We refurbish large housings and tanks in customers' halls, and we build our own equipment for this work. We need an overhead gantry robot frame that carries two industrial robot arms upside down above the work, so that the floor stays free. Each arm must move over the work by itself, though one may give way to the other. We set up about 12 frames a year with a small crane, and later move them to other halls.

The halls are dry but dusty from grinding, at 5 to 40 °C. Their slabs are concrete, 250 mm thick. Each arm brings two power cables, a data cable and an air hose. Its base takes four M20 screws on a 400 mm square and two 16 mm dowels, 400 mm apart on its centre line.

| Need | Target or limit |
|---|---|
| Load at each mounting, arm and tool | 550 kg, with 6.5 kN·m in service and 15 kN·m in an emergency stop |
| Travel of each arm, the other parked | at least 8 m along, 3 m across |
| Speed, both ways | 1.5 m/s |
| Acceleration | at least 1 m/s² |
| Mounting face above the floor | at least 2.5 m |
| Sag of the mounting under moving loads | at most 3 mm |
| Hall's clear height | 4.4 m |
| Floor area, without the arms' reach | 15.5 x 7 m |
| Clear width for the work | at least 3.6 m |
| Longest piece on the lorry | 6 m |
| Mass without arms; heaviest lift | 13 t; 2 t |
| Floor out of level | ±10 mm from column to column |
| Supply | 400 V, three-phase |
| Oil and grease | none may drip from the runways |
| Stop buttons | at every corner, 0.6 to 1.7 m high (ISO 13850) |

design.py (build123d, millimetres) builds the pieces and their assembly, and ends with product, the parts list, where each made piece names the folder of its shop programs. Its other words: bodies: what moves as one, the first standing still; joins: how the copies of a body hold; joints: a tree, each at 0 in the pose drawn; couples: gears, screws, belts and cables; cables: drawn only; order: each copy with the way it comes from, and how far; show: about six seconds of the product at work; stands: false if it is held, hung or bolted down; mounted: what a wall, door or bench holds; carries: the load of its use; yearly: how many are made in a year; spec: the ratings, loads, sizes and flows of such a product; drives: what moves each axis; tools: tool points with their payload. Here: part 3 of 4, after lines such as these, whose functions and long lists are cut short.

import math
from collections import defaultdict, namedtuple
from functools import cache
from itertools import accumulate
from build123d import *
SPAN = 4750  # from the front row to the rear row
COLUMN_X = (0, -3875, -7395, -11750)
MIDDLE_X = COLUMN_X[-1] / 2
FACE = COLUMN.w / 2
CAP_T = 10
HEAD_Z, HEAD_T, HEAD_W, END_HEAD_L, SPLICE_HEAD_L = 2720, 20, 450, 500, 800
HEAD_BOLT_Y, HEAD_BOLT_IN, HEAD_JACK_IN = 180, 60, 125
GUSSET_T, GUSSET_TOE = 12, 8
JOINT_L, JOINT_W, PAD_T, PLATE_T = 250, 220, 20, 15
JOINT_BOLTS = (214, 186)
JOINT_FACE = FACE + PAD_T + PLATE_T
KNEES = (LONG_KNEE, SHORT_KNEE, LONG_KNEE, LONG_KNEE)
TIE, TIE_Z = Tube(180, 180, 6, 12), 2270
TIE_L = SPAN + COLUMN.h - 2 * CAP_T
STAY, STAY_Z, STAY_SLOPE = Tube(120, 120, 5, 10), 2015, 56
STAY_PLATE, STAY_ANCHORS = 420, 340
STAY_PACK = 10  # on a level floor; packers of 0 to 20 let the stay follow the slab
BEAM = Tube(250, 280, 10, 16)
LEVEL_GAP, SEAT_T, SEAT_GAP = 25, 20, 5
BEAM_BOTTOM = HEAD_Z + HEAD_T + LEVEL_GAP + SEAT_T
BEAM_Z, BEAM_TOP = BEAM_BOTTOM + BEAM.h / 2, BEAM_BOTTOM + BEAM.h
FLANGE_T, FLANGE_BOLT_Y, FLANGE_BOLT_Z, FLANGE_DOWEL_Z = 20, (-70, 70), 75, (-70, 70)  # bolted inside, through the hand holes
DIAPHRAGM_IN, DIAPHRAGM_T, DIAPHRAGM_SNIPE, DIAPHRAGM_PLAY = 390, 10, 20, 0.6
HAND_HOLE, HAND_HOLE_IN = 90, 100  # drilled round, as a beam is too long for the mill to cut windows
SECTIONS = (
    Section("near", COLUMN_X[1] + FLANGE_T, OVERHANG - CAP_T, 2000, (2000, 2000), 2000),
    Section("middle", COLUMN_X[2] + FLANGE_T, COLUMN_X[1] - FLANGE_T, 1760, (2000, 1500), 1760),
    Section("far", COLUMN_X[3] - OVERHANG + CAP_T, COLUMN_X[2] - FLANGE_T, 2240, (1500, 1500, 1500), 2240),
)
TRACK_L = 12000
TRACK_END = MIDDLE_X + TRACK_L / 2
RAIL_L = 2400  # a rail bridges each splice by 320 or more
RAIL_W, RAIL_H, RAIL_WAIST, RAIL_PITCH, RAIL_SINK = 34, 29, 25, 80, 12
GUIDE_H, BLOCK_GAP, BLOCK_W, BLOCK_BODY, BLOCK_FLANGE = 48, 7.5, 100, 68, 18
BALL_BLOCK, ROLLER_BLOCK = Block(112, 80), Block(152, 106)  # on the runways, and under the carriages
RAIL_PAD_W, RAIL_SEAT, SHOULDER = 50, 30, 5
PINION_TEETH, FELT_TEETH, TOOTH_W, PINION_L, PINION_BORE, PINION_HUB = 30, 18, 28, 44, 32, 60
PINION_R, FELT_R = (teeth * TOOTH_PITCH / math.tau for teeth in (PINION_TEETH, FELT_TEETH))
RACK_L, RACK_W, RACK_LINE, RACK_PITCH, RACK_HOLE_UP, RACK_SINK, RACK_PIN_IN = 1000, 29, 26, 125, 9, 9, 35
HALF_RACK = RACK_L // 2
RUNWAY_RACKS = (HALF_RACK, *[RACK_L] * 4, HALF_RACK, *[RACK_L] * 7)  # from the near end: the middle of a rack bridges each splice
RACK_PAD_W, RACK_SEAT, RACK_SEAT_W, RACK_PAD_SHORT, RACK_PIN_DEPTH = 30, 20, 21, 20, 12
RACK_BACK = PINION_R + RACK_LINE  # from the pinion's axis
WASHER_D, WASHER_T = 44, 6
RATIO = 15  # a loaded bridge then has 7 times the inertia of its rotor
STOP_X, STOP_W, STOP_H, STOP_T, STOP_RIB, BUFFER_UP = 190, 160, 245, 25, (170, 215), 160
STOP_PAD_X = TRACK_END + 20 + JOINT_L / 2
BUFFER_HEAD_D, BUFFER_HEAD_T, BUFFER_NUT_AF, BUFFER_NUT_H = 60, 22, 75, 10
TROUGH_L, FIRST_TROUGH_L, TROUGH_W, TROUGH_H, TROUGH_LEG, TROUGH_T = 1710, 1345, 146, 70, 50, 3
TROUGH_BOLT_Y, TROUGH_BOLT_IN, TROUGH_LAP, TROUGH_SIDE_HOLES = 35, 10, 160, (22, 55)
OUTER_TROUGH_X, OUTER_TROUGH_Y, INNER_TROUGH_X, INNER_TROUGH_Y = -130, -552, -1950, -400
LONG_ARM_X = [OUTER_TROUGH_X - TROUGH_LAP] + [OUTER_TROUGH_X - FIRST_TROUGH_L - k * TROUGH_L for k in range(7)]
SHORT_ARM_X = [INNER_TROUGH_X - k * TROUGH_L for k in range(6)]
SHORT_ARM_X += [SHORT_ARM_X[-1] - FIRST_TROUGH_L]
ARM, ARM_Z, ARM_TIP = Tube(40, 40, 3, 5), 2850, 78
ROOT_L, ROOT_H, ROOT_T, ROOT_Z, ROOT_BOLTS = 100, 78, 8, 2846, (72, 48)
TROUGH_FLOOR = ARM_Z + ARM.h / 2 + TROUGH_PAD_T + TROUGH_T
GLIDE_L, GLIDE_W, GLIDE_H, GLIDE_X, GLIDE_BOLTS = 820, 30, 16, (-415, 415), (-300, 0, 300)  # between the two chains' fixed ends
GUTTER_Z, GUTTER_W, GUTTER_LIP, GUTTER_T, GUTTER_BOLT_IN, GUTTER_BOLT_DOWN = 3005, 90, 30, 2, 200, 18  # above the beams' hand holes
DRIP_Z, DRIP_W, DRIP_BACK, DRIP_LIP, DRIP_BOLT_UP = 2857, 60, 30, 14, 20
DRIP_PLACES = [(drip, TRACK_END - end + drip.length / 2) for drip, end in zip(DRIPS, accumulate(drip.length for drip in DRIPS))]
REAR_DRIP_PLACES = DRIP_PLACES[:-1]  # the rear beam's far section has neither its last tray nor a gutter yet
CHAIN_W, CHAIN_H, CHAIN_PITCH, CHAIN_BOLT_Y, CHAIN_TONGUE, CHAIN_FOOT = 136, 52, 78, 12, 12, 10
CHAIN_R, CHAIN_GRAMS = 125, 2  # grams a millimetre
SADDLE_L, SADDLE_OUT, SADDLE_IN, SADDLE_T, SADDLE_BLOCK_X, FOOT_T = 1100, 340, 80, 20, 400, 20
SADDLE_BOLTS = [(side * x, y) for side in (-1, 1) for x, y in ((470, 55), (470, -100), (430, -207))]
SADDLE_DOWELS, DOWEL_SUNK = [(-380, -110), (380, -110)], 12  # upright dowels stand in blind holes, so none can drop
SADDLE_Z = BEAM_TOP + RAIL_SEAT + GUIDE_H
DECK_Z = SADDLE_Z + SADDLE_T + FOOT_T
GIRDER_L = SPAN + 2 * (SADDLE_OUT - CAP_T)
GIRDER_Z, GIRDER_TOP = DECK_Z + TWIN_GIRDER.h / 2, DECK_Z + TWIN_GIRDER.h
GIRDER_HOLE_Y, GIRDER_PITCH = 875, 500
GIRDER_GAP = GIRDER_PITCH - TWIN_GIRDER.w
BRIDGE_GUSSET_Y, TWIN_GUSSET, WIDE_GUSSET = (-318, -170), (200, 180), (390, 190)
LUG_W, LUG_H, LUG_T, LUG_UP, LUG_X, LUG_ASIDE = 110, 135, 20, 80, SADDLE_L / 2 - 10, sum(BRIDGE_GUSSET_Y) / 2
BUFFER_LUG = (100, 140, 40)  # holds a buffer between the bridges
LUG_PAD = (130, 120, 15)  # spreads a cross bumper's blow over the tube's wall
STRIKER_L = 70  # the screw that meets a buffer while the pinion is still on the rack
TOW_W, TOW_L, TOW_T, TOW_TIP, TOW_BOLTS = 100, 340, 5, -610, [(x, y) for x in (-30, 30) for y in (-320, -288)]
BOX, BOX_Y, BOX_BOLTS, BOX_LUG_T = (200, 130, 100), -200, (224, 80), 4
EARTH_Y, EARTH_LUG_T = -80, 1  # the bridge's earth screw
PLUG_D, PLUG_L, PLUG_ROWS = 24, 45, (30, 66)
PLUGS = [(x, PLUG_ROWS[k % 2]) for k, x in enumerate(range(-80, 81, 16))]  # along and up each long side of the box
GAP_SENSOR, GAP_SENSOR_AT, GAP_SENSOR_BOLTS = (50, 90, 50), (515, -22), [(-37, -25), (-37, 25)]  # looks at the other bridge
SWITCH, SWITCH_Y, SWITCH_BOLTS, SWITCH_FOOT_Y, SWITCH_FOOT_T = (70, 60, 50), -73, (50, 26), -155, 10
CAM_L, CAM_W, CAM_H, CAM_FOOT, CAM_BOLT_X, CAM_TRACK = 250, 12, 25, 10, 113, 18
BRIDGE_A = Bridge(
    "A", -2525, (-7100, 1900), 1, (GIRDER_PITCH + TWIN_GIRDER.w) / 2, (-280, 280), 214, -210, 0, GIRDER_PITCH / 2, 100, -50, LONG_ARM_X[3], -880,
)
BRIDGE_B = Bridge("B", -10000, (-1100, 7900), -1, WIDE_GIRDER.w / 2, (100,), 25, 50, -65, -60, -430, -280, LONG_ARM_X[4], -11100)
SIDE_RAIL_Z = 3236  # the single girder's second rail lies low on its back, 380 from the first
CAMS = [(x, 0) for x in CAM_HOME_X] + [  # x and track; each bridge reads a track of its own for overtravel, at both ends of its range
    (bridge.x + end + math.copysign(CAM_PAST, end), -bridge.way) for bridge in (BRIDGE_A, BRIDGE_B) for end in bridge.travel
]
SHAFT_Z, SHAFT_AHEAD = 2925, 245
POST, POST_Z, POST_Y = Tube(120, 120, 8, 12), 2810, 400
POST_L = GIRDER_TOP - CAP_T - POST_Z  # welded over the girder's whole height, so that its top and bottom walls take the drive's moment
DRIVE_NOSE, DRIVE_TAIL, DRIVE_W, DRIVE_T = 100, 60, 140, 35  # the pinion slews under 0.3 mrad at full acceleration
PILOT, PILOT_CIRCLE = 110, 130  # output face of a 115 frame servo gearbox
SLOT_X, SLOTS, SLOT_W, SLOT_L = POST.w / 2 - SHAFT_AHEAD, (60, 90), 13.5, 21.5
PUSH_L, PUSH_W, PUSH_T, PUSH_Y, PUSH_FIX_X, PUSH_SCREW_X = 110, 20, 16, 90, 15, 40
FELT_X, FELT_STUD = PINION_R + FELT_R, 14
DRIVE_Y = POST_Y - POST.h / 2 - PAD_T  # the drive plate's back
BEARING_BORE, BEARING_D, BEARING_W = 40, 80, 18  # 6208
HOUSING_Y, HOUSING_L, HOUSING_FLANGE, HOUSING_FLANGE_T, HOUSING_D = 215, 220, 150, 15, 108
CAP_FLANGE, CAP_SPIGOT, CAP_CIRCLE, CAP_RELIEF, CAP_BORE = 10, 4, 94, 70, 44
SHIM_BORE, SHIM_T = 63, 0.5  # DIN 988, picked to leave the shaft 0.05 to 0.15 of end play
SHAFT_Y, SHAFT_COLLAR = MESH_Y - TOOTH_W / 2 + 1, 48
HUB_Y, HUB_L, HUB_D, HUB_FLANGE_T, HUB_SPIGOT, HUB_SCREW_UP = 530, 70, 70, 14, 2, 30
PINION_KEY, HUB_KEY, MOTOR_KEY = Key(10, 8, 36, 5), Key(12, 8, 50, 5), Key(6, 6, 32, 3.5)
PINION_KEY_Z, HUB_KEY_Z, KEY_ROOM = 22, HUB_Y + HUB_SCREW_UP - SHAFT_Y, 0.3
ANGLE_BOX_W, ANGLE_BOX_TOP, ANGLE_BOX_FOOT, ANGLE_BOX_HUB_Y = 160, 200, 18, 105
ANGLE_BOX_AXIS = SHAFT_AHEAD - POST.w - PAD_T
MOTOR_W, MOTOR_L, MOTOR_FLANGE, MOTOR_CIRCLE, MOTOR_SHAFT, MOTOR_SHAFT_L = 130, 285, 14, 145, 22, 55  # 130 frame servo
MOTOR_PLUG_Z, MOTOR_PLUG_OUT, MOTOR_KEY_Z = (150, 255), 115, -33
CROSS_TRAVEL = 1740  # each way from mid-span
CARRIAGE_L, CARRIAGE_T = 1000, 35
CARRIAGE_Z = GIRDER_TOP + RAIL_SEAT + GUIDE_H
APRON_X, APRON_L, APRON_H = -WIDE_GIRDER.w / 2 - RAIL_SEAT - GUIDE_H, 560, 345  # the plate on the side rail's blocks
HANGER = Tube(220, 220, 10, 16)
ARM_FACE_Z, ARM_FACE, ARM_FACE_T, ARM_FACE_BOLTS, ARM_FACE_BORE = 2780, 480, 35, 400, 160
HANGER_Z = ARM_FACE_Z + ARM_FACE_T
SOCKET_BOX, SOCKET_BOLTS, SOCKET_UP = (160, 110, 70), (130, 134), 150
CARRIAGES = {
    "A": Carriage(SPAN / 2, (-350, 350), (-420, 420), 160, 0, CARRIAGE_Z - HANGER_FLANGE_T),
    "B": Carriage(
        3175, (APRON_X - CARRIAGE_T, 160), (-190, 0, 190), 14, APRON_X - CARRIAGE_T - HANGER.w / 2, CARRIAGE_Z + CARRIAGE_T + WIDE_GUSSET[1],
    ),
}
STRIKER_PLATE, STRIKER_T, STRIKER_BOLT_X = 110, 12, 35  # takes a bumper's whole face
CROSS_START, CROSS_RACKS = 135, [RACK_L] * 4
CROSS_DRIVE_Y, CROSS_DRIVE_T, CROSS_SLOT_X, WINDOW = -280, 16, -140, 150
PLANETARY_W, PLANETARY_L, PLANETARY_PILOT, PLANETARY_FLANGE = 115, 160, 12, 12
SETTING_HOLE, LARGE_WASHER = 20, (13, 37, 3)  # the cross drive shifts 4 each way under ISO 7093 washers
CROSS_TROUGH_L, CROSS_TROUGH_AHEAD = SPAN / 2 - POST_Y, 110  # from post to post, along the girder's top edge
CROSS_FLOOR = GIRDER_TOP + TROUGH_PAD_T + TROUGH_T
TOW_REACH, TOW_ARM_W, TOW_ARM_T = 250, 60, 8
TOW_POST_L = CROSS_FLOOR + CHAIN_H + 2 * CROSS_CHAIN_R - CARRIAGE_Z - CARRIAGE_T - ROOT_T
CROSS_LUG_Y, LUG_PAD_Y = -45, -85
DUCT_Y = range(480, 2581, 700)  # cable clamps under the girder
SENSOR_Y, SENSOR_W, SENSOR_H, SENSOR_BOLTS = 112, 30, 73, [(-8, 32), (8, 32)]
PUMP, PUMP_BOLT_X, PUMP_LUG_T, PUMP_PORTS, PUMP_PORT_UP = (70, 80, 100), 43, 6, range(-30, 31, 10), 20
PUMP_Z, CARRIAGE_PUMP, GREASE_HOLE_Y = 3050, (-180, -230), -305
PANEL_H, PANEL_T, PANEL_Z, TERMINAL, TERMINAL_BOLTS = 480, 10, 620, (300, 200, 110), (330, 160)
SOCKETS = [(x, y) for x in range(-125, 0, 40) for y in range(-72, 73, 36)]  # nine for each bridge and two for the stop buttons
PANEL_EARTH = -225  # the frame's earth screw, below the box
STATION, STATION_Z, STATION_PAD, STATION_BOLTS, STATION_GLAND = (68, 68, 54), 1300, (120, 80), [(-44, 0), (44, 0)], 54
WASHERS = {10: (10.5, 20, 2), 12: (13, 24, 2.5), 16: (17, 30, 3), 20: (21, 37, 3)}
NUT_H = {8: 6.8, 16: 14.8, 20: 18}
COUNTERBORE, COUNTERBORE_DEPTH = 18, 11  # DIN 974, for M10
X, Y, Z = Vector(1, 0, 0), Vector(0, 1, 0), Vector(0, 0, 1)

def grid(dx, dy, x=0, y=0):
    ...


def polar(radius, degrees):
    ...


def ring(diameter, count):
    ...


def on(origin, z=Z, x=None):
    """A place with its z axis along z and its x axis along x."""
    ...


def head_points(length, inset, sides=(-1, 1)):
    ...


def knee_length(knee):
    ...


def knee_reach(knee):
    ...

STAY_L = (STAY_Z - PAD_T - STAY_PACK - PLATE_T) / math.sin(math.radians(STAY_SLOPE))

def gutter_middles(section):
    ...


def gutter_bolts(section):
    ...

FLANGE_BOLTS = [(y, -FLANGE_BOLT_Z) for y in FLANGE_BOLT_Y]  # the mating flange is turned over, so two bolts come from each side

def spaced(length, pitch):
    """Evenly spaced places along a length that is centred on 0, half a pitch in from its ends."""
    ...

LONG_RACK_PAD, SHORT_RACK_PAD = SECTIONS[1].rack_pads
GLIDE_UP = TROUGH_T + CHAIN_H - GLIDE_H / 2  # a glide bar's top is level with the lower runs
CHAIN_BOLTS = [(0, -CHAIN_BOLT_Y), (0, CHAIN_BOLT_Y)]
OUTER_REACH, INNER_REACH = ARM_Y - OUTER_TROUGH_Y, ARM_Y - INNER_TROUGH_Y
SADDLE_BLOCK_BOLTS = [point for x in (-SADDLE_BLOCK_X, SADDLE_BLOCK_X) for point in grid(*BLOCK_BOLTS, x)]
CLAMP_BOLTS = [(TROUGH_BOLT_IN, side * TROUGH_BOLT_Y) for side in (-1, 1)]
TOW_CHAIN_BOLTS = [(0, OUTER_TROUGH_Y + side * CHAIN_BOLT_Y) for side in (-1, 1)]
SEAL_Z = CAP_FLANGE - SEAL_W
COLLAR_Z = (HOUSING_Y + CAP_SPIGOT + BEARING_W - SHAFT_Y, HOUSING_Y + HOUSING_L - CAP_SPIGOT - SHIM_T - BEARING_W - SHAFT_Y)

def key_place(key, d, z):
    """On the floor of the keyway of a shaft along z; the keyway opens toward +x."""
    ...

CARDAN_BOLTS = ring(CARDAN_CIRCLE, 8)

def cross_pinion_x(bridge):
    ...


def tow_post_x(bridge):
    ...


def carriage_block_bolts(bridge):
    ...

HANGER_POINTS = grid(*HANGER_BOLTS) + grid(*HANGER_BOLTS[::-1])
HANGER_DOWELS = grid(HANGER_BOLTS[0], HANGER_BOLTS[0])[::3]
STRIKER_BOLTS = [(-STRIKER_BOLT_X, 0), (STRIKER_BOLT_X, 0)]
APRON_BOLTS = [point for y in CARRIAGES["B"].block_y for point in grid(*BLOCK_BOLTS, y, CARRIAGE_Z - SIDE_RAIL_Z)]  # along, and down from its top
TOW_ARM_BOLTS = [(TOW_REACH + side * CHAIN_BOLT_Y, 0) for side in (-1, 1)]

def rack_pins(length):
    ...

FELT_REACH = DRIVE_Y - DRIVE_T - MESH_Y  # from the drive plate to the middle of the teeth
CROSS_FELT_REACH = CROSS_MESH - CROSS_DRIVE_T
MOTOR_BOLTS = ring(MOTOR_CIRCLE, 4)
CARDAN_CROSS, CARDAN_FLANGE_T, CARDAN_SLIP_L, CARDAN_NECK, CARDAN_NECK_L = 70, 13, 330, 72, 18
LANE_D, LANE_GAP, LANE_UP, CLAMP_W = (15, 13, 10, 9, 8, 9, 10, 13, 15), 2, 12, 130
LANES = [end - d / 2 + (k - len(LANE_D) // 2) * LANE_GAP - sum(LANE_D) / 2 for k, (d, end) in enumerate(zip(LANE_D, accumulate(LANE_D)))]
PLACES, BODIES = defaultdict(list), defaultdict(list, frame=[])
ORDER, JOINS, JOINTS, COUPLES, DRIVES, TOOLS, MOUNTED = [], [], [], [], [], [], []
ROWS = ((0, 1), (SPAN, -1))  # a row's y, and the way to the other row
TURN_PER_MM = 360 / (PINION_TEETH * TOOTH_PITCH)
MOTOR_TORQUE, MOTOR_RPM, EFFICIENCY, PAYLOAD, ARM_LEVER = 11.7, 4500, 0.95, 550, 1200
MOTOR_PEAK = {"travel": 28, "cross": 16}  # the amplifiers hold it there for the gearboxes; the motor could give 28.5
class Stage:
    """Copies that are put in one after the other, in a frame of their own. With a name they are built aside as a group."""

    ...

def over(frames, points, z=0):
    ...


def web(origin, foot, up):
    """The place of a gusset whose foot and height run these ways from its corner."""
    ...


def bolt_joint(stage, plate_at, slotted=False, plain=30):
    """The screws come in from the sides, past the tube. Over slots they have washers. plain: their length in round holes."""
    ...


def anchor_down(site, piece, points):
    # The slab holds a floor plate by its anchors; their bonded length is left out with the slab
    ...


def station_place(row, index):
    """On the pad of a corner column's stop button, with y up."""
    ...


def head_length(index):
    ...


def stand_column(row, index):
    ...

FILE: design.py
def weld_section(row, index):
    """A beam section with its diaphragms, end pieces, sole plates and pads. Gives it, its flanges and its rack pads."""
    (y, inward), section = ROWS[row], SECTIONS[index]
    shop = Stage(Pos(0, y, 0), name=f"beam {row + 1}.{index + 1}")
    body = shop.put(f"{('Front', 'Rear')[row]} {section.name} beam", on((section.start, 0, BEAM_Z), X))
    flanges = {}
    for column, end, out in ((index, section.end, 1), (index + 1, section.start, -1)):
        x, length = COLUMN_X[column], head_length(column)
        # The diaphragm stands on the tube's floor; its fillet welds bridge the play at the sides and the top.
        shop.put("Diaphragm plate", on((end - out * DIAPHRAGM_IN, 0, BEAM_Z - DIAPHRAGM_PLAY / 2), X * out), travel=DIAPHRAGM_IN + 50, weld=body)
        seat_at = on((x, 0, BEAM_BOTTOM - SEAT_T), Z, -X * out)
        if length == END_HEAD_L:
            shop.put("Beam end plate", on((end, 0, BEAM_Z), X * out), weld=body)
            shop.put("Joint pad", stop_frame(0, out) * Pos(STOP_PAD_X, 0), weld=body)
            sides, seat = (-1, 1), shop.put("End sole plate", seat_at, -Z, weld=body)
        else:
            flanges[out] = shop.put("Splice flange", on((end, 0, BEAM_Z), X * out, Y * inward), weld=body)
            sides, seat = (1,), shop.put("Splice sole plate", seat_at, -Z, weld=body)
        shop.put(
            "Small gusset",
            [seat_at * web((side * (length / 2 - 20), way * BEAM.w / 2, SEAT_T), Y * way, Z) for side in sides for way in (-1, 1)], Z,
            300, body + seat,
        )
        shop.put("Joint pad", on((x - out * knee_reach(KNEES[column]), 0, BEAM_BOTTOM), -Z), weld=body)
        shop.put("Thin nut M20", over(seat_at, head_points(length, HEAD_JACK_IN, sides), SEAT_T))
        shop.put("Bolt M20x60", over(seat_at, head_points(length, HEAD_JACK_IN, sides), 60 - LEVEL_GAP))
    start = TRACK_END - 2 * sum(s.pad for s in SECTIONS[:index])
    for k in range(2):
        shop.put(f"{section.name.capitalize()} rail pad", Pos(start - (k + 0.5) * section.pad, 0, BEAM_TOP), weld=body)
    start, rack_pads = TRACK_END - sum(sum(s.rack_pads) for s in SECTIONS[:index]), []
    for length in section.rack_pads:
        at = on((start - length / 2, inward * BEAM.w / 2, SHAFT_Z + RACK_BACK), Y * inward, -X * inward)
        pad = shop.put("Long rack pad" if length == LONG_RACK_PAD else "Short rack pad", at, weld=body)
        rack_pads += [(pad[0], shop.name)] * (length // HALF_RACK)
        start -= length
    return shop, flanges, rack_pads


def lay_rails(stage, piece, places):
    for at in places:
        stage.put(piece, at)
        stage.put("Screw M8x30", over(at, [(x, 0) for x in spaced(RAIL_L, RAIL_PITCH)], RAIL_H - RAIL_SINK), travel=50)


def lay_racks(stage, start, lengths, pads):
    """End to end along the x of start. pads: the pad under each half rack length, and its weldment. A rack over a splice is pinned at one end only."""
    for length, end in zip(lengths, accumulate(lengths)):
        at, (first, here), (last, there) = start * Pos(end - length / 2, 0), pads[(end - length) // HALF_RACK], pads[end // HALF_RACK - 1]
        stage.put("Rack" if length == RACK_L else "Half rack", at)
        stage.put("Screw M8x30", over(at, [(x, -RACK_HOLE_UP) for x in spaced(length, RACK_PITCH)], RACK_W - RACK_SINK), travel=50)
        pins = stage.put("Dowel 8x40", over(at, rack_pins(length)[:2 if here == there else 1], RACK_W - 40), travel=50)
        JOINS.extend([pin, pad, "press"] for pin, pad in zip(pins, (first, last)))


def rack_in_mesh():
    """The rack that lies nearest the pinion that was put in last."""
    gaps = [(place.position - PLACES["Pinion"][-1].position).length for place in PLACES["Rack"]]
    return f"Rack-{gaps.index(min(gaps)) + 1}"


def raise_runway(row):
    y, inward = ROWS[row]
    site = Stage(Pos(0, y, 0))
    (near, _, near_pads), (middle, flanges, middle_pads), (far, _, far_pads) = (weld_section(row, index) for index in range(3))
    site.fit(middle, Z)
    for section, x, out in ((near, COLUMN_X[1], 1), (far, COLUMN_X[2], -1)):
        splice = on((x, 0, BEAM_Z), X * out, Y * inward)
        site.put("Dowel 16x40", over(splice, [(0, z) for z in FLANGE_DOWEL_Z], -20), press=flanges[out])
        site.fit(section, [X * out * 40, Z * 500])
        for side in (-1, 1):
            for bolt_y, z in FLANGE_BOLTS:
                at = on((x, 0, BEAM_Z), X * side, Y * inward) * on((bolt_y, z, -FLANGE_T), -Z)
                site.put("Bolt M20x40", at, [-X * side * (HAND_HOLE_IN - 5), Z * (BEAM_Z - at.position.Z), Y * 4 * at.position.Y])
    for index, x in enumerate(COLUMN_X):
        head, bolts = Pos(x, 0, HEAD_Z), head_points(head_length(index), HEAD_BOLT_IN)
        for side in (-1, 1):
            site.put("Levelling packer", over(head, [bolt for bolt in bolts if bolt[1] * side > 0], HEAD_T), Y * side, 300)
        site.put("Bolt M20x90", over(head, bolts, BEAM_BOTTOM - HEAD_Z))
        site.each("Washer M20", over(head, bolts, -WASHERS[20][2]), -Z)
        site.put("Nut M20", over(head, bolts, -WASHERS[20][2] - NUT_H[20]), -Z)
        for out in [1] * (index > 0) + [-1] * (index < 3):
            knee = KNEES[index]
            fit_brace(on((x, y, 0), Z, X * out), knee.name, knee.z, knee.slope, knee_length(knee))
    lay_rails(site, "Runway rail", [Pos(MIDDLE_X - x, 0, BEAM_TOP + RAIL_SEAT) for x in spaced(TRACK_L, RAIL_L)])
    start = on((MIDDLE_X + inward * TRACK_L / 2, inward * (BEAM.w / 2 + RACK_SEAT), SHAFT_Z + RACK_BACK), Y * inward, -X * inward)
    lay_racks(site, start, RUNWAY_RACKS[::inward], (near_pads + middle_pads + far_pads)[::inward])


def fit_brace(frame, piece, z, slope, length):
    """A knee rises from its column toward the frame's +x; the stay, with a negative slope, falls."""
    (cos, sin), rise = polar(1, slope), math.copysign(1, slope)
    site, shop = Stage(frame), Stage(frame, name=f"{piece.lower()} {len(PLACES[piece]) + 1}")
    ends = on((FACE + PAD_T, 0, z), X, Z), on((JOINT_FACE + length * cos, 0, z + length * sin + rise * PLATE_T), -Z * rise)
    body = shop.put(piece, on((JOINT_FACE, 0, z), (cos, 0, sin), (-sin * rise, 0, cos * rise)))
    for at in ends:
        shop.put("Knee plate" if slope > 0 else "Joint plate", at, -Plane(at).z_dir, weld=body)
    site.fit(shop, Y, 400)
    for at, plain in zip(ends, (30, 30 if slope > 0 else 30 + STAY_PACK)):
        bolt_joint(site, at, slope > 0, plain)


def fit_tie(x, out):
    site, shop = Stage(Pos(x, 0, TIE_Z)), Stage(Pos(x, 0, TIE_Z), name=f"tie {len(PLACES['Cross tie']) + 1}")
    middle, ends = out * (JOINT_FACE + TIE.w / 2), [on((out * (FACE + PAD_T), y, 0), X * out, Z) for y, _ in ROWS]
    body = shop.put("Cross tie", on((middle, (SPAN - TIE_L) / 2, 0), Y, -Z))
    for end in (-1, 1):
        shop.put("Tie end plate", on((middle, (SPAN + end * TIE_L) / 2, 0), Y * end), weld=body)
    shop.put("Tie plate", ends, -X * out, weld=body)
    site.fit(shop, X * out, 500)
    for at in ends:
        bolt_joint(site, at, slotted=True)


def stop_frame(y, out):
    return on((COLUMN_X[0 if out > 0 else 3], y, BEAM_TOP), Z, X * out)


def fit_stop(y, out):
    site, shop = Stage(stop_frame(y, out)), Stage(stop_frame(y, out), name=f"stop {len(PLACES['Stop base']) + 1}")
    base_at, top = Pos(STOP_PAD_X, 0, PAD_T), PAD_T + PLATE_T
    base = shop.put("Stop base", base_at)
    upright = shop.put("Stop upright", on((STOP_X, 0, top), X), Z, weld=base)
    shop.put("Stop rib", [web((STOP_X + STOP_T, side * (STOP_W / 2 - GUSSET_T), top), X, Z) for side in (-1, 1)], Z, 300, base + upright)
    site.fit(shop, Z)
    bolt_joint(site, base_at)
    fit_buffer(site, on((STOP_X, 0, top + BUFFER_UP), X), STOP_T)


def fit_buffer(stage, face, thickness, long=False):
    """face: on the struck side of the plate that holds it, with z into that plate. A long buffer goes in from that side, as the girder is too near behind."""
    frame = stage.frame * face
    site, bench = Stage(frame, stage.body), Stage(frame, stage.body, f"buffer {len(PLACES['Buffer nut']) // 2 + 1}")
    name, way, travel = ("Long buffer", -Z, 250) if long else ("Buffer", Z, 200)
    first, last = (-BUFFER_NUT_H, thickness) if long else (thickness, -BUFFER_NUT_H)
    bench.unit([(f"{name} {part}", None) for part in ("body", "plunger", "head")], Pos(0, 0, STOP_T), Z, 300)
    bench.put("Buffer nut", Pos(0, 0, first), way, travel)
    site.fit(bench, way, travel)
    site.put("Buffer nut", Pos(0, 0, last), -way, 200)


def lay_trough(stage, frame, piece="Trough angle", length=TROUGH_L, lap=0):
    """frame: in the middle of the trough's underside, with x along it. lap: how far it runs on past its last pad."""
    sides = [frame * Rot(0, 0, turn) * Pos(0, -TROUGH_W / 2) for turn in (0, 180)]
    for at in sides:
        if piece == "Middle trough angle":
            shop, bars = Stage(stage.frame * at, name=f"glide side {len(PLACES[piece]) + 1}"), [on((x, 0, GLIDE_UP), -Y) for x in GLIDE_X]
            shop.put(piece, Location())
            shop.put("Glide bar", [bar * Pos(0, 0, -TROUGH_T - GLIDE_W) for bar in bars], Y)
            shop.put("Button screw M6x20", over(bars, [(x, 0) for x in GLIDE_BOLTS]))
            stage.fit(shop, Z)
        else:
            stage.put(piece, at, Z)
    ends = (TROUGH_BOLT_IN - length / 2, length / 2 - lap - TROUGH_BOLT_IN)
    stage.put("Button screw M6x10", over(frame, [(x, side * TROUGH_BOLT_Y) for x in ends for side in (-1, 1)], TROUGH_T))


def fit_bearers(site, piece, roots, z, reach):
    for at in roots:
        shop = Stage(site.frame * at, site.body, f"{piece.lower()} {len(PLACES[piece]) + 1}")
        root = shop.put("Bearer root plate", Location())
        up = z - at.position.Z
        bearer = shop.put(piece, Pos(0, up, ROOT_T), weld=root)
        shop.put("Trough pad", on((0, up + ARM.h / 2, ROOT_T + reach), Y), weld=bearer)
        site.fit(shop, [Plane(at).z_dir * 10, Z * 400])
    site.put("Screw M8x20", over(roots, grid(*ROOT_BOLTS), ROOT_T), travel=25)


def dress_front_beam():
    site = Stage()
    for piece, places, reach in (("Outer trough bearer", LONG_ARM_X, OUTER_REACH), ("Inner trough bearer", SHORT_ARM_X, INNER_REACH)):
        fit_bearers(site, piece, [on((x, -BEAM.w / 2, ROOT_Z), -Y) for x in places], ARM_Z, reach)
    z = TROUGH_FLOOR - TROUGH_T
    lay_trough(site, Pos(OUTER_TROUGH_X - FIRST_TROUGH_L / 2, OUTER_TROUGH_Y, z), "First trough angle", FIRST_TROUGH_L, TROUGH_LAP)
    lay_trough(site, Pos(SHORT_ARM_X[-1] + FIRST_TROUGH_L / 2, INNER_TROUGH_Y, z), "First trough angle", FIRST_TROUGH_L)
    for starts, y in ((LONG_ARM_X[1:-1], OUTER_TROUGH_Y), (SHORT_ARM_X[:-2], INNER_TROUGH_Y)):
        for x in starts:
            lay_trough(site, Pos(x - TROUGH_L / 2, y, z), "Middle trough angle" if x == BRIDGE_A.anchor else "Trough angle")
    for at in (Pos(SHORT_ARM_X[0], INNER_TROUGH_Y, z), on((SHORT_ARM_X[-1], INNER_TROUGH_Y, z), Z, -X)):
        fit_clamp(site, at)
    flags = [Pos(x, SWITCH_Y + track * CAM_TRACK, BEAM_TOP) for x, track in CAMS]
    site.put("Switch flag", [at * Rot(90, 0, 0) for at in flags], Z)
    site.put("Screw M6x20", over(flags, [(-CAM_BOLT_X, 0), (CAM_BOLT_X, 0)], CAM_FOOT))
    site.put("Connector box", TERMINAL_AT)
    site.put("Screw M6x12", over(TERMINAL_AT, grid(*TERMINAL_BOLTS), BOX_LUG_T))
    fit_earth(site, TERMINAL_AT * Pos(PANEL_EARTH, 0))


def hang_gutters():
    """On the outer side of both beams, but for the rear beam's far section. The sealant in the joints of gutters and trays is left out."""
    site = Stage()
    for section in SECTIONS:
        for x in gutter_middles(section):
            for y, inward in ROWS[:1] if section.name == "far" else ROWS:
                at = on((x, y - inward * (BEAM.w / 2 + GUTTER_W), GUTTER_Z), Z, X * inward)
                site.put(f"{section.name.capitalize()} gutter", at, -Y * inward)
                site.put("Button screw M6x10", [at * on((dx, GUTTER_W - GUTTER_T, -GUTTER_BOLT_DOWN), -Y) for dx in gutter_bolts(section)])


def fit_drip_trays():
    """They go in after the pinions: from the side over a column's head, and from below elsewhere."""
    for y, inward in ROWS:
        for drip, x in DRIP_PLACES if inward > 0 else REAR_DRIP_PLACES:
            site = Stage(on((x, y + inward * BEAM.w / 2, DRIP_Z), Z, X * inward))
            over_head = any(abs(x - column) < (drip.length + SPLICE_HEAD_L) / 2 for column in COLUMN_X)
            site.put(drip.piece, Location(), Y if over_head else -Z, 200)
            site.put("Button screw M6x10", [on((dx, GUTTER_T, DRIP_BOLT_UP), Y) for dx in drip.bolts], travel=DRIP_W + 12)


def fit_stations():
    for at in (station_place(row, index) for row in range(2) for index in (0, 3)):
        site = Stage(at)
        site.unit([("Stop station", None), ("Stop mushroom", None)], Location(), Z, 100)
        site.put("Screw M6x12", over(Location(), STATION_BOLTS, BOX_LUG_T))


def fit_clamp(stage, at):
    stage.put("Cable clamp", at, travel=40)
    stage.put("Button screw M6x10", over(at, CLAMP_BOLTS, TROUGH_T), travel=40)


def fit_earth(stage, at):
    stage.put("Earth lug", at, travel=20)
    stage.put("Screw M6x10", at * Pos(0, 0, EARTH_LUG_T), travel=20)


def earth_place(bridge):
    return on((bridge.box_x, EARTH_Y, DECK_Z), Z, -Y)


TERMINAL_AT = on((COLUMN_X[1] - FACE - PANEL_T, 0, PANEL_Z), -X, Z)


def end_frames():
    """The two ends of a bridge, each with its y toward the middle, and the sign that its x has."""
    return [(on((0, y, 0), Z, X * inward), inward) for y, inward in ROWS]


def slide_on_runners(bridge, site):
    for end, inward in end_frames():
        shop = Stage(site.frame * end, site.body, f"runner {bridge.name} {inward:+}")
        blocks = [on((side * SADDLE_BLOCK_X, 0, SADDLE_Z - GUIDE_H), Z, -X * side) for side in (-1, 1)]
        site.put("Guide block", [end * at for at in blocks], X * bridge.way, 3300)
        shop.put("Runner plate", Pos(0, 0, SADDLE_Z))
        if inward > 0:
            switch = on((0, SWITCH_Y, SADDLE_Z), -Z)
            shop.put("Travel switch", switch)
            shop.put("Screw M6x20", over(switch, grid(*SWITCH_BOLTS, 0, SWITCH_Y - SWITCH_FOOT_Y), SWITCH_FOOT_T))
        site.fit(shop, Z)
        site.put("Screw M10x25", over(end, SADDLE_BLOCK_BOLTS, SADDLE_Z + SADDLE_T - COUNTERBORE_DEPTH))


def cross_rail_places(bridge, up):
    """So far up from the girder's wall; y points to the pad's shoulder."""
    lines = [on((x, SPAN / 2, GIRDER_TOP), Z, (0, -x, 0)) for x in bridge.rails_x]
    if bridge is BRIDGE_B:
        lines.append(on((-bridge.face, SPAN / 2, SIDE_RAIL_Z), -X, Y))
    return over(lines, [(x, 0) for x in spaced(2 * RAIL_L, RAIL_L)], up)


def drive_frame(bridge, row):
    """On the drive plate's pinion side: z along the line shaft toward mid-span, x toward the felt wheel."""
    y, inward = ROWS[row]
    return on((bridge.face + SHAFT_AHEAD, y + inward * (DRIVE_Y - DRIVE_T), SHAFT_Z), Y * inward, X)


def weld_bridge(bridge, site):
    """Lowers the welded bridge on its runners. Gives its rack pads."""
    shop, twin = Stage(site.frame, site.body, f"bridge {bridge.name}"), bridge is BRIDGE_A
    decks = [
        shop.put(f"Front deck plate {bridge.name}" if inward > 0 else "Rear deck plate", end * Pos(0, 0, DECK_Z - FOOT_T))
        for end, inward in end_frames()
    ]
    kind, girders = (
        "Twin", (("Trailing girder", -GIRDER_PITCH / 2), ("Leading girder", GIRDER_PITCH / 2)),
    ) if twin else ("Wide", (("Wide girder", 0),))
    tubes = []
    for piece, x in girders:
        tubes += shop.put(piece, on((x, SPAN / 2, GIRDER_Z), -Y), Z, 300, sum(decks, []))
        for end in (-1, 1):
            shop.put(f"{kind} girder end plate", on((x, (SPAN + end * GIRDER_L) / 2, GIRDER_Z), Y * end), weld=tubes[-1:])
    girder, bumpers, buffers = {-1: tubes[:1], 1: tubes[-1:]}, [], []

    def lug(foot, out, base):
        block = shop.put("Striker lug", on(foot - out * LUG_T, out, Z.cross(out)), Z, 200, base)
        shop.put("Small gusset", web(foot - out * LUG_T, -out, Z), Z, 200, base + block)
        return on(foot + Z * LUG_UP, out)

    for (y, inward), deck in zip(ROWS, decks):
        for side in (-1, 1):
            if twin or (side, inward) != (-1, 1):  # the tow plate and the junction box stand in that corner
                shop.put(
                    f"{kind} girder gusset",
                    [web((side * bridge.face, y + inward * dy, DECK_Z), X * side, Z) for dy in BRIDGE_GUSSET_Y], Z, 300,
                    deck + girder[side],
                )
            foot = Vector(side * LUG_X, y + inward * LUG_ASIDE * (side != bridge.way), DECK_Z)
            if side == bridge.way:
                face = lug(foot, X * side, deck)
                bumpers += [("Nut M16", face), ("Bolt M16x70", face * Pos(0, 0, STRIKER_L - LUG_T))]
            elif twin:
                lug(foot, X * side, deck)
            else:
                shop.put("Buffer lug", on(foot, -X, -Y), Z, 200, deck)
                buffers.append(on(foot + Z * LUG_UP, -X))
        base = shop.put(
            "Cross member", on((-GIRDER_GAP / 2, y + inward * LUG_PAD_Y, GIRDER_TOP - POST.h / 2), X, -Z), Z, 200, tubes,
        ) if twin else tubes
        pad = shop.put("Lug pad", Pos(bridge.bumper_x, y + inward * LUG_PAD_Y, GIRDER_TOP), weld=base)
        bumpers.append(("Cross bumper", lug(Vector(bridge.bumper_x, y + inward * CROSS_LUG_Y, GIRDER_TOP + LUG_PAD[2]), Y * inward, pad)))
    post_x = bridge.face + POST.w / 2
    for y, row in ((POST_Y, 0), (SPAN / 2, None), (SPAN - POST_Y, 1)):
        post = shop.put("Hanger post", Pos(post_x, y, POST_Z), X, weld=girder[1])
        cap = shop.put("Post end plate", Pos(post_x, y, POST_Z + POST_L), travel=200, weld=post)
        shop.put("Trough pad", on((bridge.face + CROSS_TROUGH_AHEAD, y, GIRDER_TOP), Z, Y), weld=cap)
        if row is None:
            shop.put("Joint pad", on((bridge.face + POST.w, y, SHAFT_Z), X, Z), weld=post)
        else:
            inward = ROWS[row][1]
            shop.put("Hanger pad", on((post_x, y - inward * POST.h / 2, SHAFT_Z), -Y * inward, X * inward), weld=post)
    for at in cross_rail_places(bridge, 0):
        shop.put("Cross rail pad", at, weld=girder[math.copysign(1, at.position.X)])
    pads = [
        shop.put("Long rack pad", on((bridge.rack_x, CROSS_START + (k + 0.5) * LONG_RACK_PAD, GIRDER_TOP), Z, -Y), weld=girder[1])
        for k in (1, 0)
    ]
    site.fit(shop, Z, 700)
    ends = [end for end, _ in end_frames()]
    site.put("Washer M16", over(ends, SADDLE_BOLTS, DECK_Z))
    site.put("Bolt M16x40", over(ends, SADDLE_BOLTS, DECK_Z + WASHERS[16][2]))
    for end, deck in zip(ends, decks):
        site.put("Dowel 16x40", over(end, SADDLE_DOWELS, SADDLE_Z + SADDLE_T - DOWEL_SUNK), press=deck)
    for piece, at in bumpers:
        site.put(piece, at, travel=50)
    for at in buffers:
        fit_buffer(site, at, BUFFER_LUG[2], long=True)
    return [(pad[0], shop.name) for pad in pads for _ in range(LONG_RACK_PAD // HALF_RACK)]


def fit_pinion(shop, plate_at, reach, rack_way, axle, shaft_body, felt_body, nipple_turn=0):
    """Key, pinion and felt wheel under a drive plate; a tooth and the key point at the rack."""
    down = -Plane(plate_at).z_dir
    mesh = on((plate_at * Pos(0, 0, -reach)).position, -down, rack_way)
    shop.put("Pinion key", mesh * key_place(PINION_KEY, PINION_BORE, 1 - TOOTH_W / 2 + PINION_KEY_Z), travel=30, body=shaft_body)
    pinion = shop.put("Pinion", mesh, down, body=shaft_body)
    shop.put("Pinion washer", mesh * on((0, 0, -TOOTH_W / 2), -Z), body=shaft_body)
    shop.put("Bolt M10x25", mesh * on((0, 0, -TOOTH_W / 2 - WASHER_T), -Z), body=shaft_body)
    parts = [(axle, None, Rot(0, 0, nipple_turn)), ("Felt wheel", felt_body, on((0, 0, -reach), Z, -X))]
    felt = shop.unit(parts, plate_at * Pos(FELT_X, 0), down, 100)[1]
    JOINTS.append({
        "name": felt_body, "type": "hinge", "on": shop.body, "moves": felt_body, "at": list(PLACES["Felt wheel"][-1].position),
        "axis": shop.way(-down),
    })
    return pinion[0], felt

def bolt_drive_plate(stage, plate_at, rack_way, slotted):
    """Four bolts, through the plate's slots or down through the carriage, and the block whose two screws push the pinion into mesh."""
    down = -Plane(plate_at).z_dir
    face = on((plate_at * Pos(SLOT_X if slotted else CROSS_SLOT_X, 0)).position, down, rack_way.cross(down))
    if slotted:
        stage.put("Washer M12", over(face, grid(*SLOTS)), travel=20)
        stage.put("Bolt M12x55", over(face, grid(*SLOTS), WASHERS[12][2]), travel=60)
    else:
        top = face * on((0, 0, -CROSS_DRIVE_T - CARRIAGE_T), -Z)
        stage.put("Large washer", over(top, grid(*SLOTS)), travel=20)
        stage.put("Bolt M12x50", over(top, grid(*SLOTS), LARGE_WASHER[2]), travel=60)
    block = face * Pos(0, -PUSH_Y, -DRIVE_T if slotted else -CROSS_DRIVE_T)
    stage.put("Adjuster block", block, travel=30)
    stage.put("Countersunk screw M8x30", over(block, [(-PUSH_FIX_X, 0), (PUSH_FIX_X, 0)], PUSH_T), travel=40)
    pushers = [block * on((x, -PUSH_W / 2, PUSH_T / 2), -Y) for x in (-PUSH_SCREW_X, PUSH_SCREW_X)]
    stage.put("Nut M8", pushers, travel=30)
    stage.put("Bolt M8x40", [at * Pos(0, 0, 40 - PUSH_Y - PUSH_W / 2 + DRIVE_W / 2) for at in pushers], travel=50)


def fit_motor(stage, at, axis, output_body, gear_input, gear_output):
    rotor_body = f"{axis} rotor"
    shop = Stage(stage.frame * at, stage.body, f"{axis} motor")
    parts = shop.unit(
        [("Servo housing", None), ("Servo stator", None), ("Servo rotor", rotor_body), ("Servo brake", None), ("Servo encoder", None)],
        Location(), Z, 100,
    )
    shop.put("Motor key", key_place(MOTOR_KEY, MOTOR_SHAFT, MOTOR_KEY_Z), body=rotor_body)
    stage.fit(shop, Z, 80)
    stage.put("Screw M8x30", over(at, MOTOR_BOLTS, MOTOR_FLANGE), travel=MOTOR_L + 30)
    JOINTS.append({"name": rotor_body, "type": "hinge", "on": stage.body, "moves": rotor_body, "at": list(shop.frame.position), "axis": [0, 0, 1]})
    COUPLES.append({"follows": rotor_body, "drive": output_body, "ratio": RATIO, "between": [gear_input, gear_output], "unit": True})
    rated, peak = (round(torque * RATIO * EFFICIENCY / PINION_R * 1000) for torque in (MOTOR_TORQUE, MOTOR_PEAK[axis.split()[0]]))
    DRIVES.append({"joint": axis, "by": parts[1:3], "rated": rated, "peak": peak, "speed": MOTOR_RPM * 6 / RATIO / TURN_PER_MM, "brake": True})


def fit_hub(shop, at, body):
    shop.put("Hub key", at * key_place(HUB_KEY, BEARING_BORE, HUB_SCREW_UP), body=body)
    return shop.put("Flange hub", at, body=body)[0]


def hub_places(bridge, row):
    """The hub on the pinion shaft and the hub on the gearbox, which face each other."""
    (y, inward), x = ROWS[row], bridge.face + SHAFT_AHEAD
    return on((x, y + inward * HUB_Y, SHAFT_Z), Y * inward, Z), on((x, SPAN / 2 - inward * ANGLE_BOX_HUB_Y, SHAFT_Z), -Y * inward, Z)


def fit_pinion_unit(bridge, site, row, line):
    y, inward = ROWS[row]
    shop, plate_at, along = Stage(site.frame, site.body, f"pinion unit {bridge.name}{row + 1}"), drive_frame(bridge, row), Y * inward
    axis = on((bridge.face + SHAFT_AHEAD, y, SHAFT_Z), along, Z)
    shaft = shop.put("Pinion shaft", axis * Pos(0, 0, SHAFT_Y), body=line)
    for z, side in ((COLLAR_Z[0] - BEARING_W, -1), (COLLAR_Z[1], 1)):
        rings = shop.unit([("Bearing inner ring", line), ("Bearing outer ring", None)], axis * Pos(0, 0, SHAFT_Y + z), along * side, 200)
        JOINS.append([rings[0], shaft[0], "press"])
    shop.put("Bearing housing", axis * Pos(0, 0, HOUSING_Y), travel=400)
    shop.put("Bearing shim", axis * Pos(0, 0, HOUSING_Y + HOUSING_L - CAP_SPIGOT - SHIM_T), travel=200)
    for z, side in ((HOUSING_Y - CAP_FLANGE, -1), (HOUSING_Y + HOUSING_L + CAP_FLANGE, 1)):
        at = axis * on((0, 0, z), -Z * side)
        cap = Stage(site.frame, site.body, f"{shop.name} cap {side:+}")
        cap.put("Shaft seal", at * Pos(0, 0, SEAL_Z), press=cap.put("Bearing cap", at))
        shop.fit(cap, along * side, 200)
        shop.put("Screw M6x20", over(at * Rot(180, 0, 0), ring(CAP_CIRCLE, 4)), travel=30)
    shop.put("Drive plate", plate_at, -along, 200)
    shop.put("Screw M8x50", over(plate_at * Rot(180, 0, 0), ring(PILOT_CIRCLE, 4)), travel=60)
    felt_body = f"felt wheel {bridge.name}{row + 1}"
    pinion, felt = fit_pinion(shop, plate_at, FELT_REACH, Z, "Long felt axle", line, felt_body)
    COUPLES.append({"follows": felt_body, "drive": line, "ratio": -inward * PINION_TEETH / FELT_TEETH, "between": [felt, pinion]})
    hub = fit_hub(shop, hub_places(bridge, row)[0], line)
    site.fit(shop, -Z)
    bolt_drive_plate(site, plate_at, Z, slotted=True)
    return [pinion, rack_in_mesh()], hub


def pump_place(bridge, row):
    y, inward = ROWS[row]
    return on((bridge.face, y + inward * POST_Y, PUMP_Z), -X, Z * inward)


def fit_pump(stage, at):
    stage.put("Lubricator", at, travel=30)
    stage.put("Screw M6x16", over(at, [(-PUMP_BOLT_X, 0), (PUMP_BOLT_X, 0)], PUMP_LUG_T), travel=30)


def travel_motor_place(bridge):
    return Pos(bridge.face + SHAFT_AHEAD, SPAN / 2, SHAFT_Z + ANGLE_BOX_TOP)


def fit_travel_drive(bridge, site):
    axis, line = f"travel {bridge.name}", f"line shaft {bridge.name}"
    box_at = Pos(bridge.face + SHAFT_AHEAD, SPAN / 2, SHAFT_Z)
    parked = {f"travel {other.name}": other.travel[other.way > 0] for other in (BRIDGE_A, BRIDGE_B) if other is not bridge}  # the bridges share the rails
    JOINTS.append({
        "name": axis, "type": "slide", "on": "frame", "moves": site.body, "at": [bridge.x, 0, SADDLE_Z], "axis": [1, 0, 0],
        "range": list(bridge.travel), "after": parked,
    })
    JOINTS.append({"name": line, "type": "hinge", "on": site.body, "moves": line, "at": list((site.frame * box_at).position), "axis": [0, 1, 0]})
    units = [fit_pinion_unit(bridge, site, row, line) for row in range(2)]
    COUPLES.insert(0, {"follows": line, "drive": axis, "ratio": -TURN_PER_MM, "between": units[0][0], "unit": True})
    shop = Stage(site.frame, site.body, f"bevel gearbox {bridge.name}")
    parts = [
        ("Bevel gearbox case", None), ("Bevel gearbox input", f"{axis} rotor", Pos(0, 0, ANGLE_BOX_TOP)),
        ("Bevel gearbox output", line, on((0, 0, 0), Y, Z)),
    ]
    _, gear_input, gear_output = shop.unit(parts, box_at, Z, 100)
    for row in range(2):
        fit_hub(shop, hub_places(bridge, row)[1], line)
    site.fit(shop, X)
    site.put("Screw M12x35", over(box_at * on((ANGLE_BOX_FOOT - ANGLE_BOX_AXIS, 0, 0), X, Z), grid(*JOINT_BOLTS)), [X * 300, -Z * 400])
    for row, (_, hub) in enumerate(units):
        hubs, along = hub_places(bridge, row), Y * ROWS[row][1]
        site.put(
            "Cardan shaft", hubs[0] * Pos(0, 0, HUB_L), [-along * (HUB_SPIGOT + 1), -Z * 300], body=line,
            aside={hub: site.way(-along * (2 * HUB_SPIGOT + 2))},
        )
        for at in hubs:
            for x, y in CARDAN_BOLTS:
                nut = at * on((x, y, HUB_L + CARDAN_FLANGE_T), Z, (x, y, 0))
                site.put("Lock nut M10", nut, Plane(nut).x_dir, 25, body=line)
            back = at * on((0, 0, HUB_L - HUB_FLANGE_T), -Z)
            for side in (-1, 1):  # from below, past the hub
                seats = [seat for seat in over(back, CARDAN_BOLTS) if (seat.position - back.position).X * side > 0]
                for piece, z, out in (("Washer M10", 0, 10), ("Bolt M10x45", WASHERS[10][2], 46)):
                    site.put(piece, over(seats, [(0, 0)], z), [Plane(back).z_dir * out, X * side * 28, -Z * 400], body=line)
        site.put("Set screw M8x12", [at * key_place(HUB_KEY, BEARING_BORE, HUB_SCREW_UP) * Pos(0, 0, HUB_KEY.h + 12) for at in hubs], body=line)
        fit_pump(site, pump_place(bridge, row))
    fit_motor(site, travel_motor_place(bridge), axis, line, gear_input, gear_output)


def cross_drive_frame(bridge):
    """On the planetary gearbox's flange, in the carriage's frame."""
    return on((cross_pinion_x(bridge), CROSS_DRIVE_Y, 0), Z, Y)


def carriage_frame(bridge):
    return Pos(bridge.x, CARRIAGES[bridge.name].y, CARRIAGE_Z)


def carriage_blocks(bridge):
    """In the carriage's frame, each with its grease nipple along its x."""
    block_y, twin = CARRIAGES[bridge.name].block_y, bridge is BRIDGE_A
    side = [] if twin else [on((APRON_X + GUIDE_H, y, SIDE_RAIL_Z - CARRIAGE_Z), -X, Y) for y in block_y]
    return side + [on((x, y, -GUIDE_H), Z, (0, -y, 0) if twin else Y) for x in bridge.rails_x for y in (block_y if x < 0 else block_y[::-1])]


def hanger_place(bridge):
    return Pos(CARRIAGES[bridge.name].arm_x, 0, HANGER_Z - CARRIAGE_Z)


def socket_place(bridge):
    return hanger_place(bridge) * on((0, HANGER.h / 2, SOCKET_UP), Y)


APRON_AT = on((APRON_X, 0, 0), -X, Y)


def weld_hanger(bridge, shop, table):
    """Between twin girders the hanger has a flange at its top. Beside the single girder it is one weldment with plate and apron. Gives the arm flange."""
    carriage, at = CARRIAGES[bridge.name], hanger_place(bridge)
    top = Pos(carriage.arm_x, 0, carriage.hanger_top - CARRIAGE_Z)
    if bridge is BRIDGE_A:
        hanger = shop.put("Arm hanger A", at)
        shop.put("Hanger flange", top, weld=hanger)
    else:
        apron = shop.put("Carriage apron", APRON_AT, -Z, weld=table)
        hanger = shop.put("Arm hanger B", at, -X, weld=table + apron)
        ribs = [web((carriage.sides[0], side * (HANGER.h / 2 - HANGER.r - GUSSET_T / 2), CARRIAGE_T), X, Z) for side in (-1, 1)]
        shop.put("Wide girder gusset", ribs, Z, 300, table + hanger)
        shop.put("Hanger end plate", top, weld=hanger)
    return shop.put("Arm flange", at * Pos(0, 0, -ARM_FACE_T), -Z, weld=hanger)[0]


def fit_tow_post(bridge, top):
    foot = Pos(tow_post_x(bridge), 0, CARRIAGE_T)
    shop = Stage(top.frame * foot, top.body, f"tow post {bridge.name}")
    root = shop.put("Bearer root plate", Rot(0, 0, 90))
    post = shop.put("Tow post", Pos(0, 0, ROOT_T), weld=root)
    shop.put("Tow arm", Pos(0, 0, ROOT_T + TOW_POST_L), weld=post)
    top.fit(shop, Z)
    top.put("Screw M8x20", over(foot, grid(*ROOT_BOLTS[::-1]), ROOT_T), travel=25)
    top.put("Screw M6x16", over(foot, TOW_ARM_BOLTS, ROOT_T + TOW_POST_L + TOW_ARM_T))


def fit_carriage(bridge, site, rack_pads):
    axis, body, turning, carriage = f"cross {bridge.name}", f"carriage {bridge.name}", f"cross pinion {bridge.name}", CARRIAGES[bridge.name]
    lay_rails(site, "Cross rail", cross_rail_places(bridge, RAIL_SEAT))
    lay_racks(site, on((bridge.rack_x, CROSS_START + sum(CROSS_RACKS), GIRDER_TOP + RACK_SEAT), Z, -Y), CROSS_RACKS, rack_pads)
    anchor = on((bridge.face + CROSS_TROUGH_AHEAD, SPAN / 2, CROSS_FLOOR), Z, -Y)
    for side in (-1, 1):
        lay_trough(site, anchor * Pos(side * CROSS_TROUGH_L / 2, 0, -TROUGH_T), "Cross trough angle", CROSS_TROUGH_L)
    lay_chain(site, f"Cross chain {bridge.name}", anchor, body)
    for y in DUCT_Y:
        fit_clamp(site, on((bridge.duct_x, y, DECK_Z), -Z, Y))
    frame = carriage_frame(bridge)
    top, shop, drive = Stage(frame, body), Stage(frame, body, body), Stage(frame, body, f"cross drive {bridge.name}")
    box_at = cross_drive_frame(bridge)
    plate_at = box_at * Pos(0, 0, -CROSS_DRIVE_T)
    JOINTS.append({
        "name": axis, "type": "slide", "on": site.body, "moves": body, "at": list(frame.position), "axis": [0, 1, 0],
        "range": [SPAN / 2 + side * CROSS_TRAVEL - carriage.y for side in (-1, 1)],
    })
    JOINTS.append({"name": turning, "type": "hinge", "on": body, "moves": turning, "at": list((frame * box_at).position), "axis": [0, 0, 1]})
    for at in sorted(carriage_blocks(bridge), key=lambda at: -at.position.Y):  # slid on from the rails' front ends
        top.put("Roller block", at, -Y, carriage.y + at.position.Y + RAIL_L - SPAN / 2 + ROLLER_BLOCK.length / 2)
    switches = [on((bridge.sensor_x, y + inward * SENSOR_Y, GIRDER_TOP), Z, X * inward) for y, inward in ROWS]
    site.put("Cross switch", switches)
    site.put("Screw M6x20", over(switches, SENSOR_BOLTS, 10))
    parts = [
        ("Planetary gearbox case", None), ("Planetary gearbox input", f"{axis} rotor", Pos(0, 0, PLANETARY_L)),
        ("Planetary gearbox output", turning, Rot(0, 0, -90)),
    ]
    _, gear_input, gear_output = drive.unit(parts, box_at, Z, 100)
    drive.put("Cross drive plate", plate_at, -Z)
    for at in over(box_at, ring(PILOT_CIRCLE, 4), PLANETARY_FLANGE):  # with these out, gearbox and pinion lift through the window
        drive.put("Screw M8x25", at, [Z * 30, (at.position - box_at.position) * 2])
    pinion, felt = fit_pinion(drive, plate_at, CROSS_FELT_REACH, X, "Short felt axle", turning, f"cross felt wheel {bridge.name}", nipple_turn=90)
    COUPLES.append({"follows": turning, "drive": axis, "ratio": -TURN_PER_MM, "between": [pinion, rack_in_mesh()], "unit": True})
    COUPLES.append({"follows": f"cross felt wheel {bridge.name}", "drive": turning, "ratio": -PINION_TEETH / FELT_TEETH, "between": [felt, pinion]})
    table = shop.put(f"Carriage plate {bridge.name}", Location())
    hanger = Stage(frame, body, "hanger A") if bridge is BRIDGE_A else shop
    flange = weld_hanger(bridge, hanger, table)
    shop.fit(drive, -Z)
    bolt_drive_plate(shop, plate_at, X, slotted=False)
    if bridge is BRIDGE_A:
        top.fit(shop, [-X * 7, Z * 300])
        top.fit(hanger, -Z, 400)
        top.put("Washer M16", over(Location(), HANGER_POINTS, CARRIAGE_T))
        top.put("Bolt M16x65", over(Location(), HANGER_POINTS, CARRIAGE_T + WASHERS[16][2]))
        top.put("Dowel 16x40", over(Location(), HANGER_DOWELS, -DOWEL_SUNK), press=table)
    else:
        top.fit(shop, [-X * 150, Z * 900])
        top.put("Screw M10x40", over(APRON_AT, APRON_BOLTS, CARRIAGE_T - COUNTERBORE_DEPTH), travel=300)
        top.put("Hanger grommet", Pos(carriage.arm_x, 0, carriage.hanger_top + CAP_T - CARRIAGE_Z), travel=50)
    top.put("Screw M10x40", over(Location(), carriage_block_bolts(bridge), CARRIAGE_T - COUNTERBORE_DEPTH))
    for at in (on((bridge.bumper_x, end * CARRIAGE_L / 2, CARRIAGE_T / 2), Y * end) for end in (-1, 1)):
        top.put("Striker plate", at)
        top.put("Countersunk screw M8x30", over(at, STRIKER_BOLTS, STRIKER_T))
    top.put("Arm socket box", socket_place(bridge))
    top.put("Screw M6x12", over(socket_place(bridge), grid(*SOCKET_BOLTS), BOX_LUG_T))
    fit_tow_post(bridge, top)
    fit_pump(top, Pos(*CARRIAGE_PUMP, CARRIAGE_T))
    fit_motor(top, box_at * Pos(0, 0, PLANETARY_L), axis, turning, gear_input, gear_output)
    TOOLS.append({"on": flange, "at": [bridge.x + carriage.arm_x, carriage.y, ARM_FACE_Z], "payload_kg": PAYLOAD})


def lay_chain(stage, name, anchor, towed_by):
    stage.unit([(f"{name} fixed run", None), (f"{name} moving run", towed_by)], anchor, Z, 400)
    stage.put("Button screw M6x20", over(anchor, CHAIN_BOLTS, CHAIN_FOOT), travel=30)


def gap_sensor_place(bridge):
    return on((-bridge.way * GAP_SENSOR_AT[0], GAP_SENSOR_AT[1], DECK_Z), Z, -X * bridge.way)


def build_bridge(bridge):
    site = Stage(Pos(bridge.x, 0, 0), f"bridge {bridge.name}")
    slide_on_runners(bridge, site)
    for y, _ in ROWS:
        fit_stop(y, bridge.way)
    rack_pads = weld_bridge(bridge, site)
    fit_travel_drive(bridge, site)
    fit_carriage(bridge, site, rack_pads)
    anchor = on((bridge.anchor, OUTER_TROUGH_Y, TROUGH_FLOOR), Z, X * bridge.way)
    lay_chain(Stage(), f"Chain {bridge.name}", anchor, site.body)
    tow, box = Pos(bridge.tow_x, 0, DECK_Z), Pos(bridge.box_x, BOX_Y, DECK_Z)
    fit_earth(site, earth_place(bridge))
    site.put("Tow plate", tow)
    site.put("Screw M8x20", over(tow, TOW_BOLTS, TOW_T))
    site.put("Screw M6x16", over(tow, TOW_CHAIN_BOLTS, TOW_T))
    site.unit([("Junction box", None), ("Junction box lid", None)], box, [Z * 15, -Y * 100, Z * 300], 0)
    site.put("Screw M6x12", over(box, grid(*BOX_BOLTS), BOX_LUG_T), travel=30)
    site.put("Distance sensor", gap_sensor_place(bridge))
    site.put("Screw M6x12", over(gap_sensor_place(bridge), GAP_SENSOR_BOLTS, BOX_LUG_T))


def build_gantry():
    for row in range(2):
        for index in range(4):
            stand_column(row, index)
    for row in range(2):
        raise_runway(row)
    stay_foot = Stage(Pos(JOINT_FACE + polar(STAY_L, STAY_SLOPE)[0], SPAN, 0))
    anchor_down(stay_foot, "Stay floor plate", grid(STAY_ANCHORS, STAY_ANCHORS))
    stay_foot.put("Stay packer", Pos(0, 0, PAD_T))
    fit_brace(Pos(0, SPAN, 0), "Stay", STAY_Z, -STAY_SLOPE, STAY_L)
    fit_tie(COLUMN_X[0], 1)
    fit_tie(COLUMN_X[3], -1)
    dress_front_beam()
    hang_gutters()
    fit_stations()
    for bridge in (BRIDGE_A, BRIDGE_B):
        build_bridge(bridge)
    fit_drip_trays()


# ======== Cables and grease lines

ORANGE, SLATE, JET = "#f0661e rubber", "#77797b rubber", "black rubber"
SHEATHS = {
    "arm power 1": JET, "travel power": ORANGE, "arm air": "#2f6fc0 plastic", "travel encoder": SLATE, "signals": JET,
    "cross encoder": SLATE, "arm data": SLATE, "cross power": ORANGE, "arm power 2": JET,
}
HARNESS = {name: ((d, finish), lane) for (name, finish), d, lane in zip(SHEATHS.items(), LANE_D, LANES)}
ARM_LINES = dict(zip((name for name in HARNESS if name.startswith("arm")), grid(18, 18)))  # where each lies in the hanger
SENSOR_LEAD, STOP_LEAD, GREASE = (5, JET), (7, JET), (4, "white plastic")
EARTH = (5, "#8fb52a rubber")
CABLES = []


def bent(body, points, radius, frame=Location()):
    """A run along straight lines through points, with a round bend at each corner."""
    points = [(frame * Pos(point)).position for point in points]
    ways = [(b - a).normalized() for a, b in zip(points, points[1:])]
    through = [(points[0], ways[0])]
    for corner, before, after in zip(points[1:], ways, ways[1:]):
        back = radius * math.tan(math.radians(before.get_angle(after)) / 2)
        through += [(corner - before * back, before), (corner + after * back, after)] if back > 1 else [(corner, after)]
    return [[body, [round(v, 1) for v in point], [round(v, 3) for v in way]] for point, way in through + [(points[-1], ways[-1])]]


def cable(kind, *runs):
    CABLES.append({"d": kind[0], "finish": kind[1], "through": sum(runs, [])})


def socket(index):
    return (TERMINAL_AT * Pos(*SOCKETS[index], TERMINAL[2] + PLUG_L)).position


def box_plug(bridge, index, side):
    """On the junction box's chain side (-1), counted toward the chain's end, or on its bridge side (1), counted along x."""
    x, up = PLUGS[index]
    return Vector(bridge.box_x + x * (bridge.way if side < 0 else 1), BOX_Y + side * (BOX[1] / 2 + PLUG_L), DECK_Z + up)


def round_the_bend(body, foot, out, radius):
    """The first quarter of a chain's bend."""
    return [[body, list(foot), list(out)], [body, list(foot + (out + Z) * radius), list(Z)]]


def lay_harness(bridge):
    """From the connector box along the floor and up to the inner trough. Between the chains' fixed ends each line dips through the open floors
    of both troughs, and stays under the glide bars. Then it runs through the chain to the junction box."""
    way, body, here = bridge.way, f"bridge {bridge.name}", Pos(bridge.x, 0, 0)
    low, lying, under, floor = TROUGH_FLOOR + CHAIN_H / 2, TROUGH_FLOOR + LANE_UP, TROUGH_FLOOR - 45, max(LANE_D) / 2 + 1
    high, riser = low + 2 * CHAIN_R, SHORT_ARM_X[0 if way > 0 else -1] + way * 100
    for k, (kind, lane) in enumerate(HARNESS.values()):
        start, inner, outer = socket(k + 10 * (way > 0)), INNER_TROUGH_Y - lane, OUTER_TROUGH_Y + lane
        drop_x = start.X - 60 - (start.Z - socket(0).Z)
        points = [start, (drop_x, start.Y, start.Z), (start.X - 350, lane * way, floor)]
        if way > 0:
            points += [
                (start.X - 570 - lane, lane, floor), (start.X - 570 - lane, -760 - lane, floor), (riser - 900, -760 - lane, floor),
                (riser - 300, inner, floor), (riser + 200, inner, floor), (riser + 60, inner, 900),
            ]
        else:
            points += [
                (start.X - 800, -lane, floor), (start.X - 1600, -900 - lane, floor), (riser + 1200, -900 - lane, floor),
                (riser + 500, inner - 300, floor), (riser - 60, inner - 300, floor),
            ]
        turn = bridge.anchor - way * (800 - 30 * k)
        points += [
            (riser, inner, lying), (turn + way * 300, inner, lying), (turn + way * 90, INNER_TROUGH_Y, low), (turn, INNER_TROUGH_Y, under),
            (turn, OUTER_TROUGH_Y, under), (turn + way * 90, OUTER_TROUGH_Y, low), (turn + way * 300, outer, low), (bridge.anchor, outer, low),
        ]
        plug = box_plug(bridge, k + 2, -1)
        cable(
            kind, bent("frame", points, 45), round_the_bend(body, Vector(bridge.bend, outer, low), X * way, CHAIN_R),
            bent(body, [(bridge.bend - bridge.x, outer, high), (plug.X, outer, high), plug - Y * 50, plug], 45, here),
        )
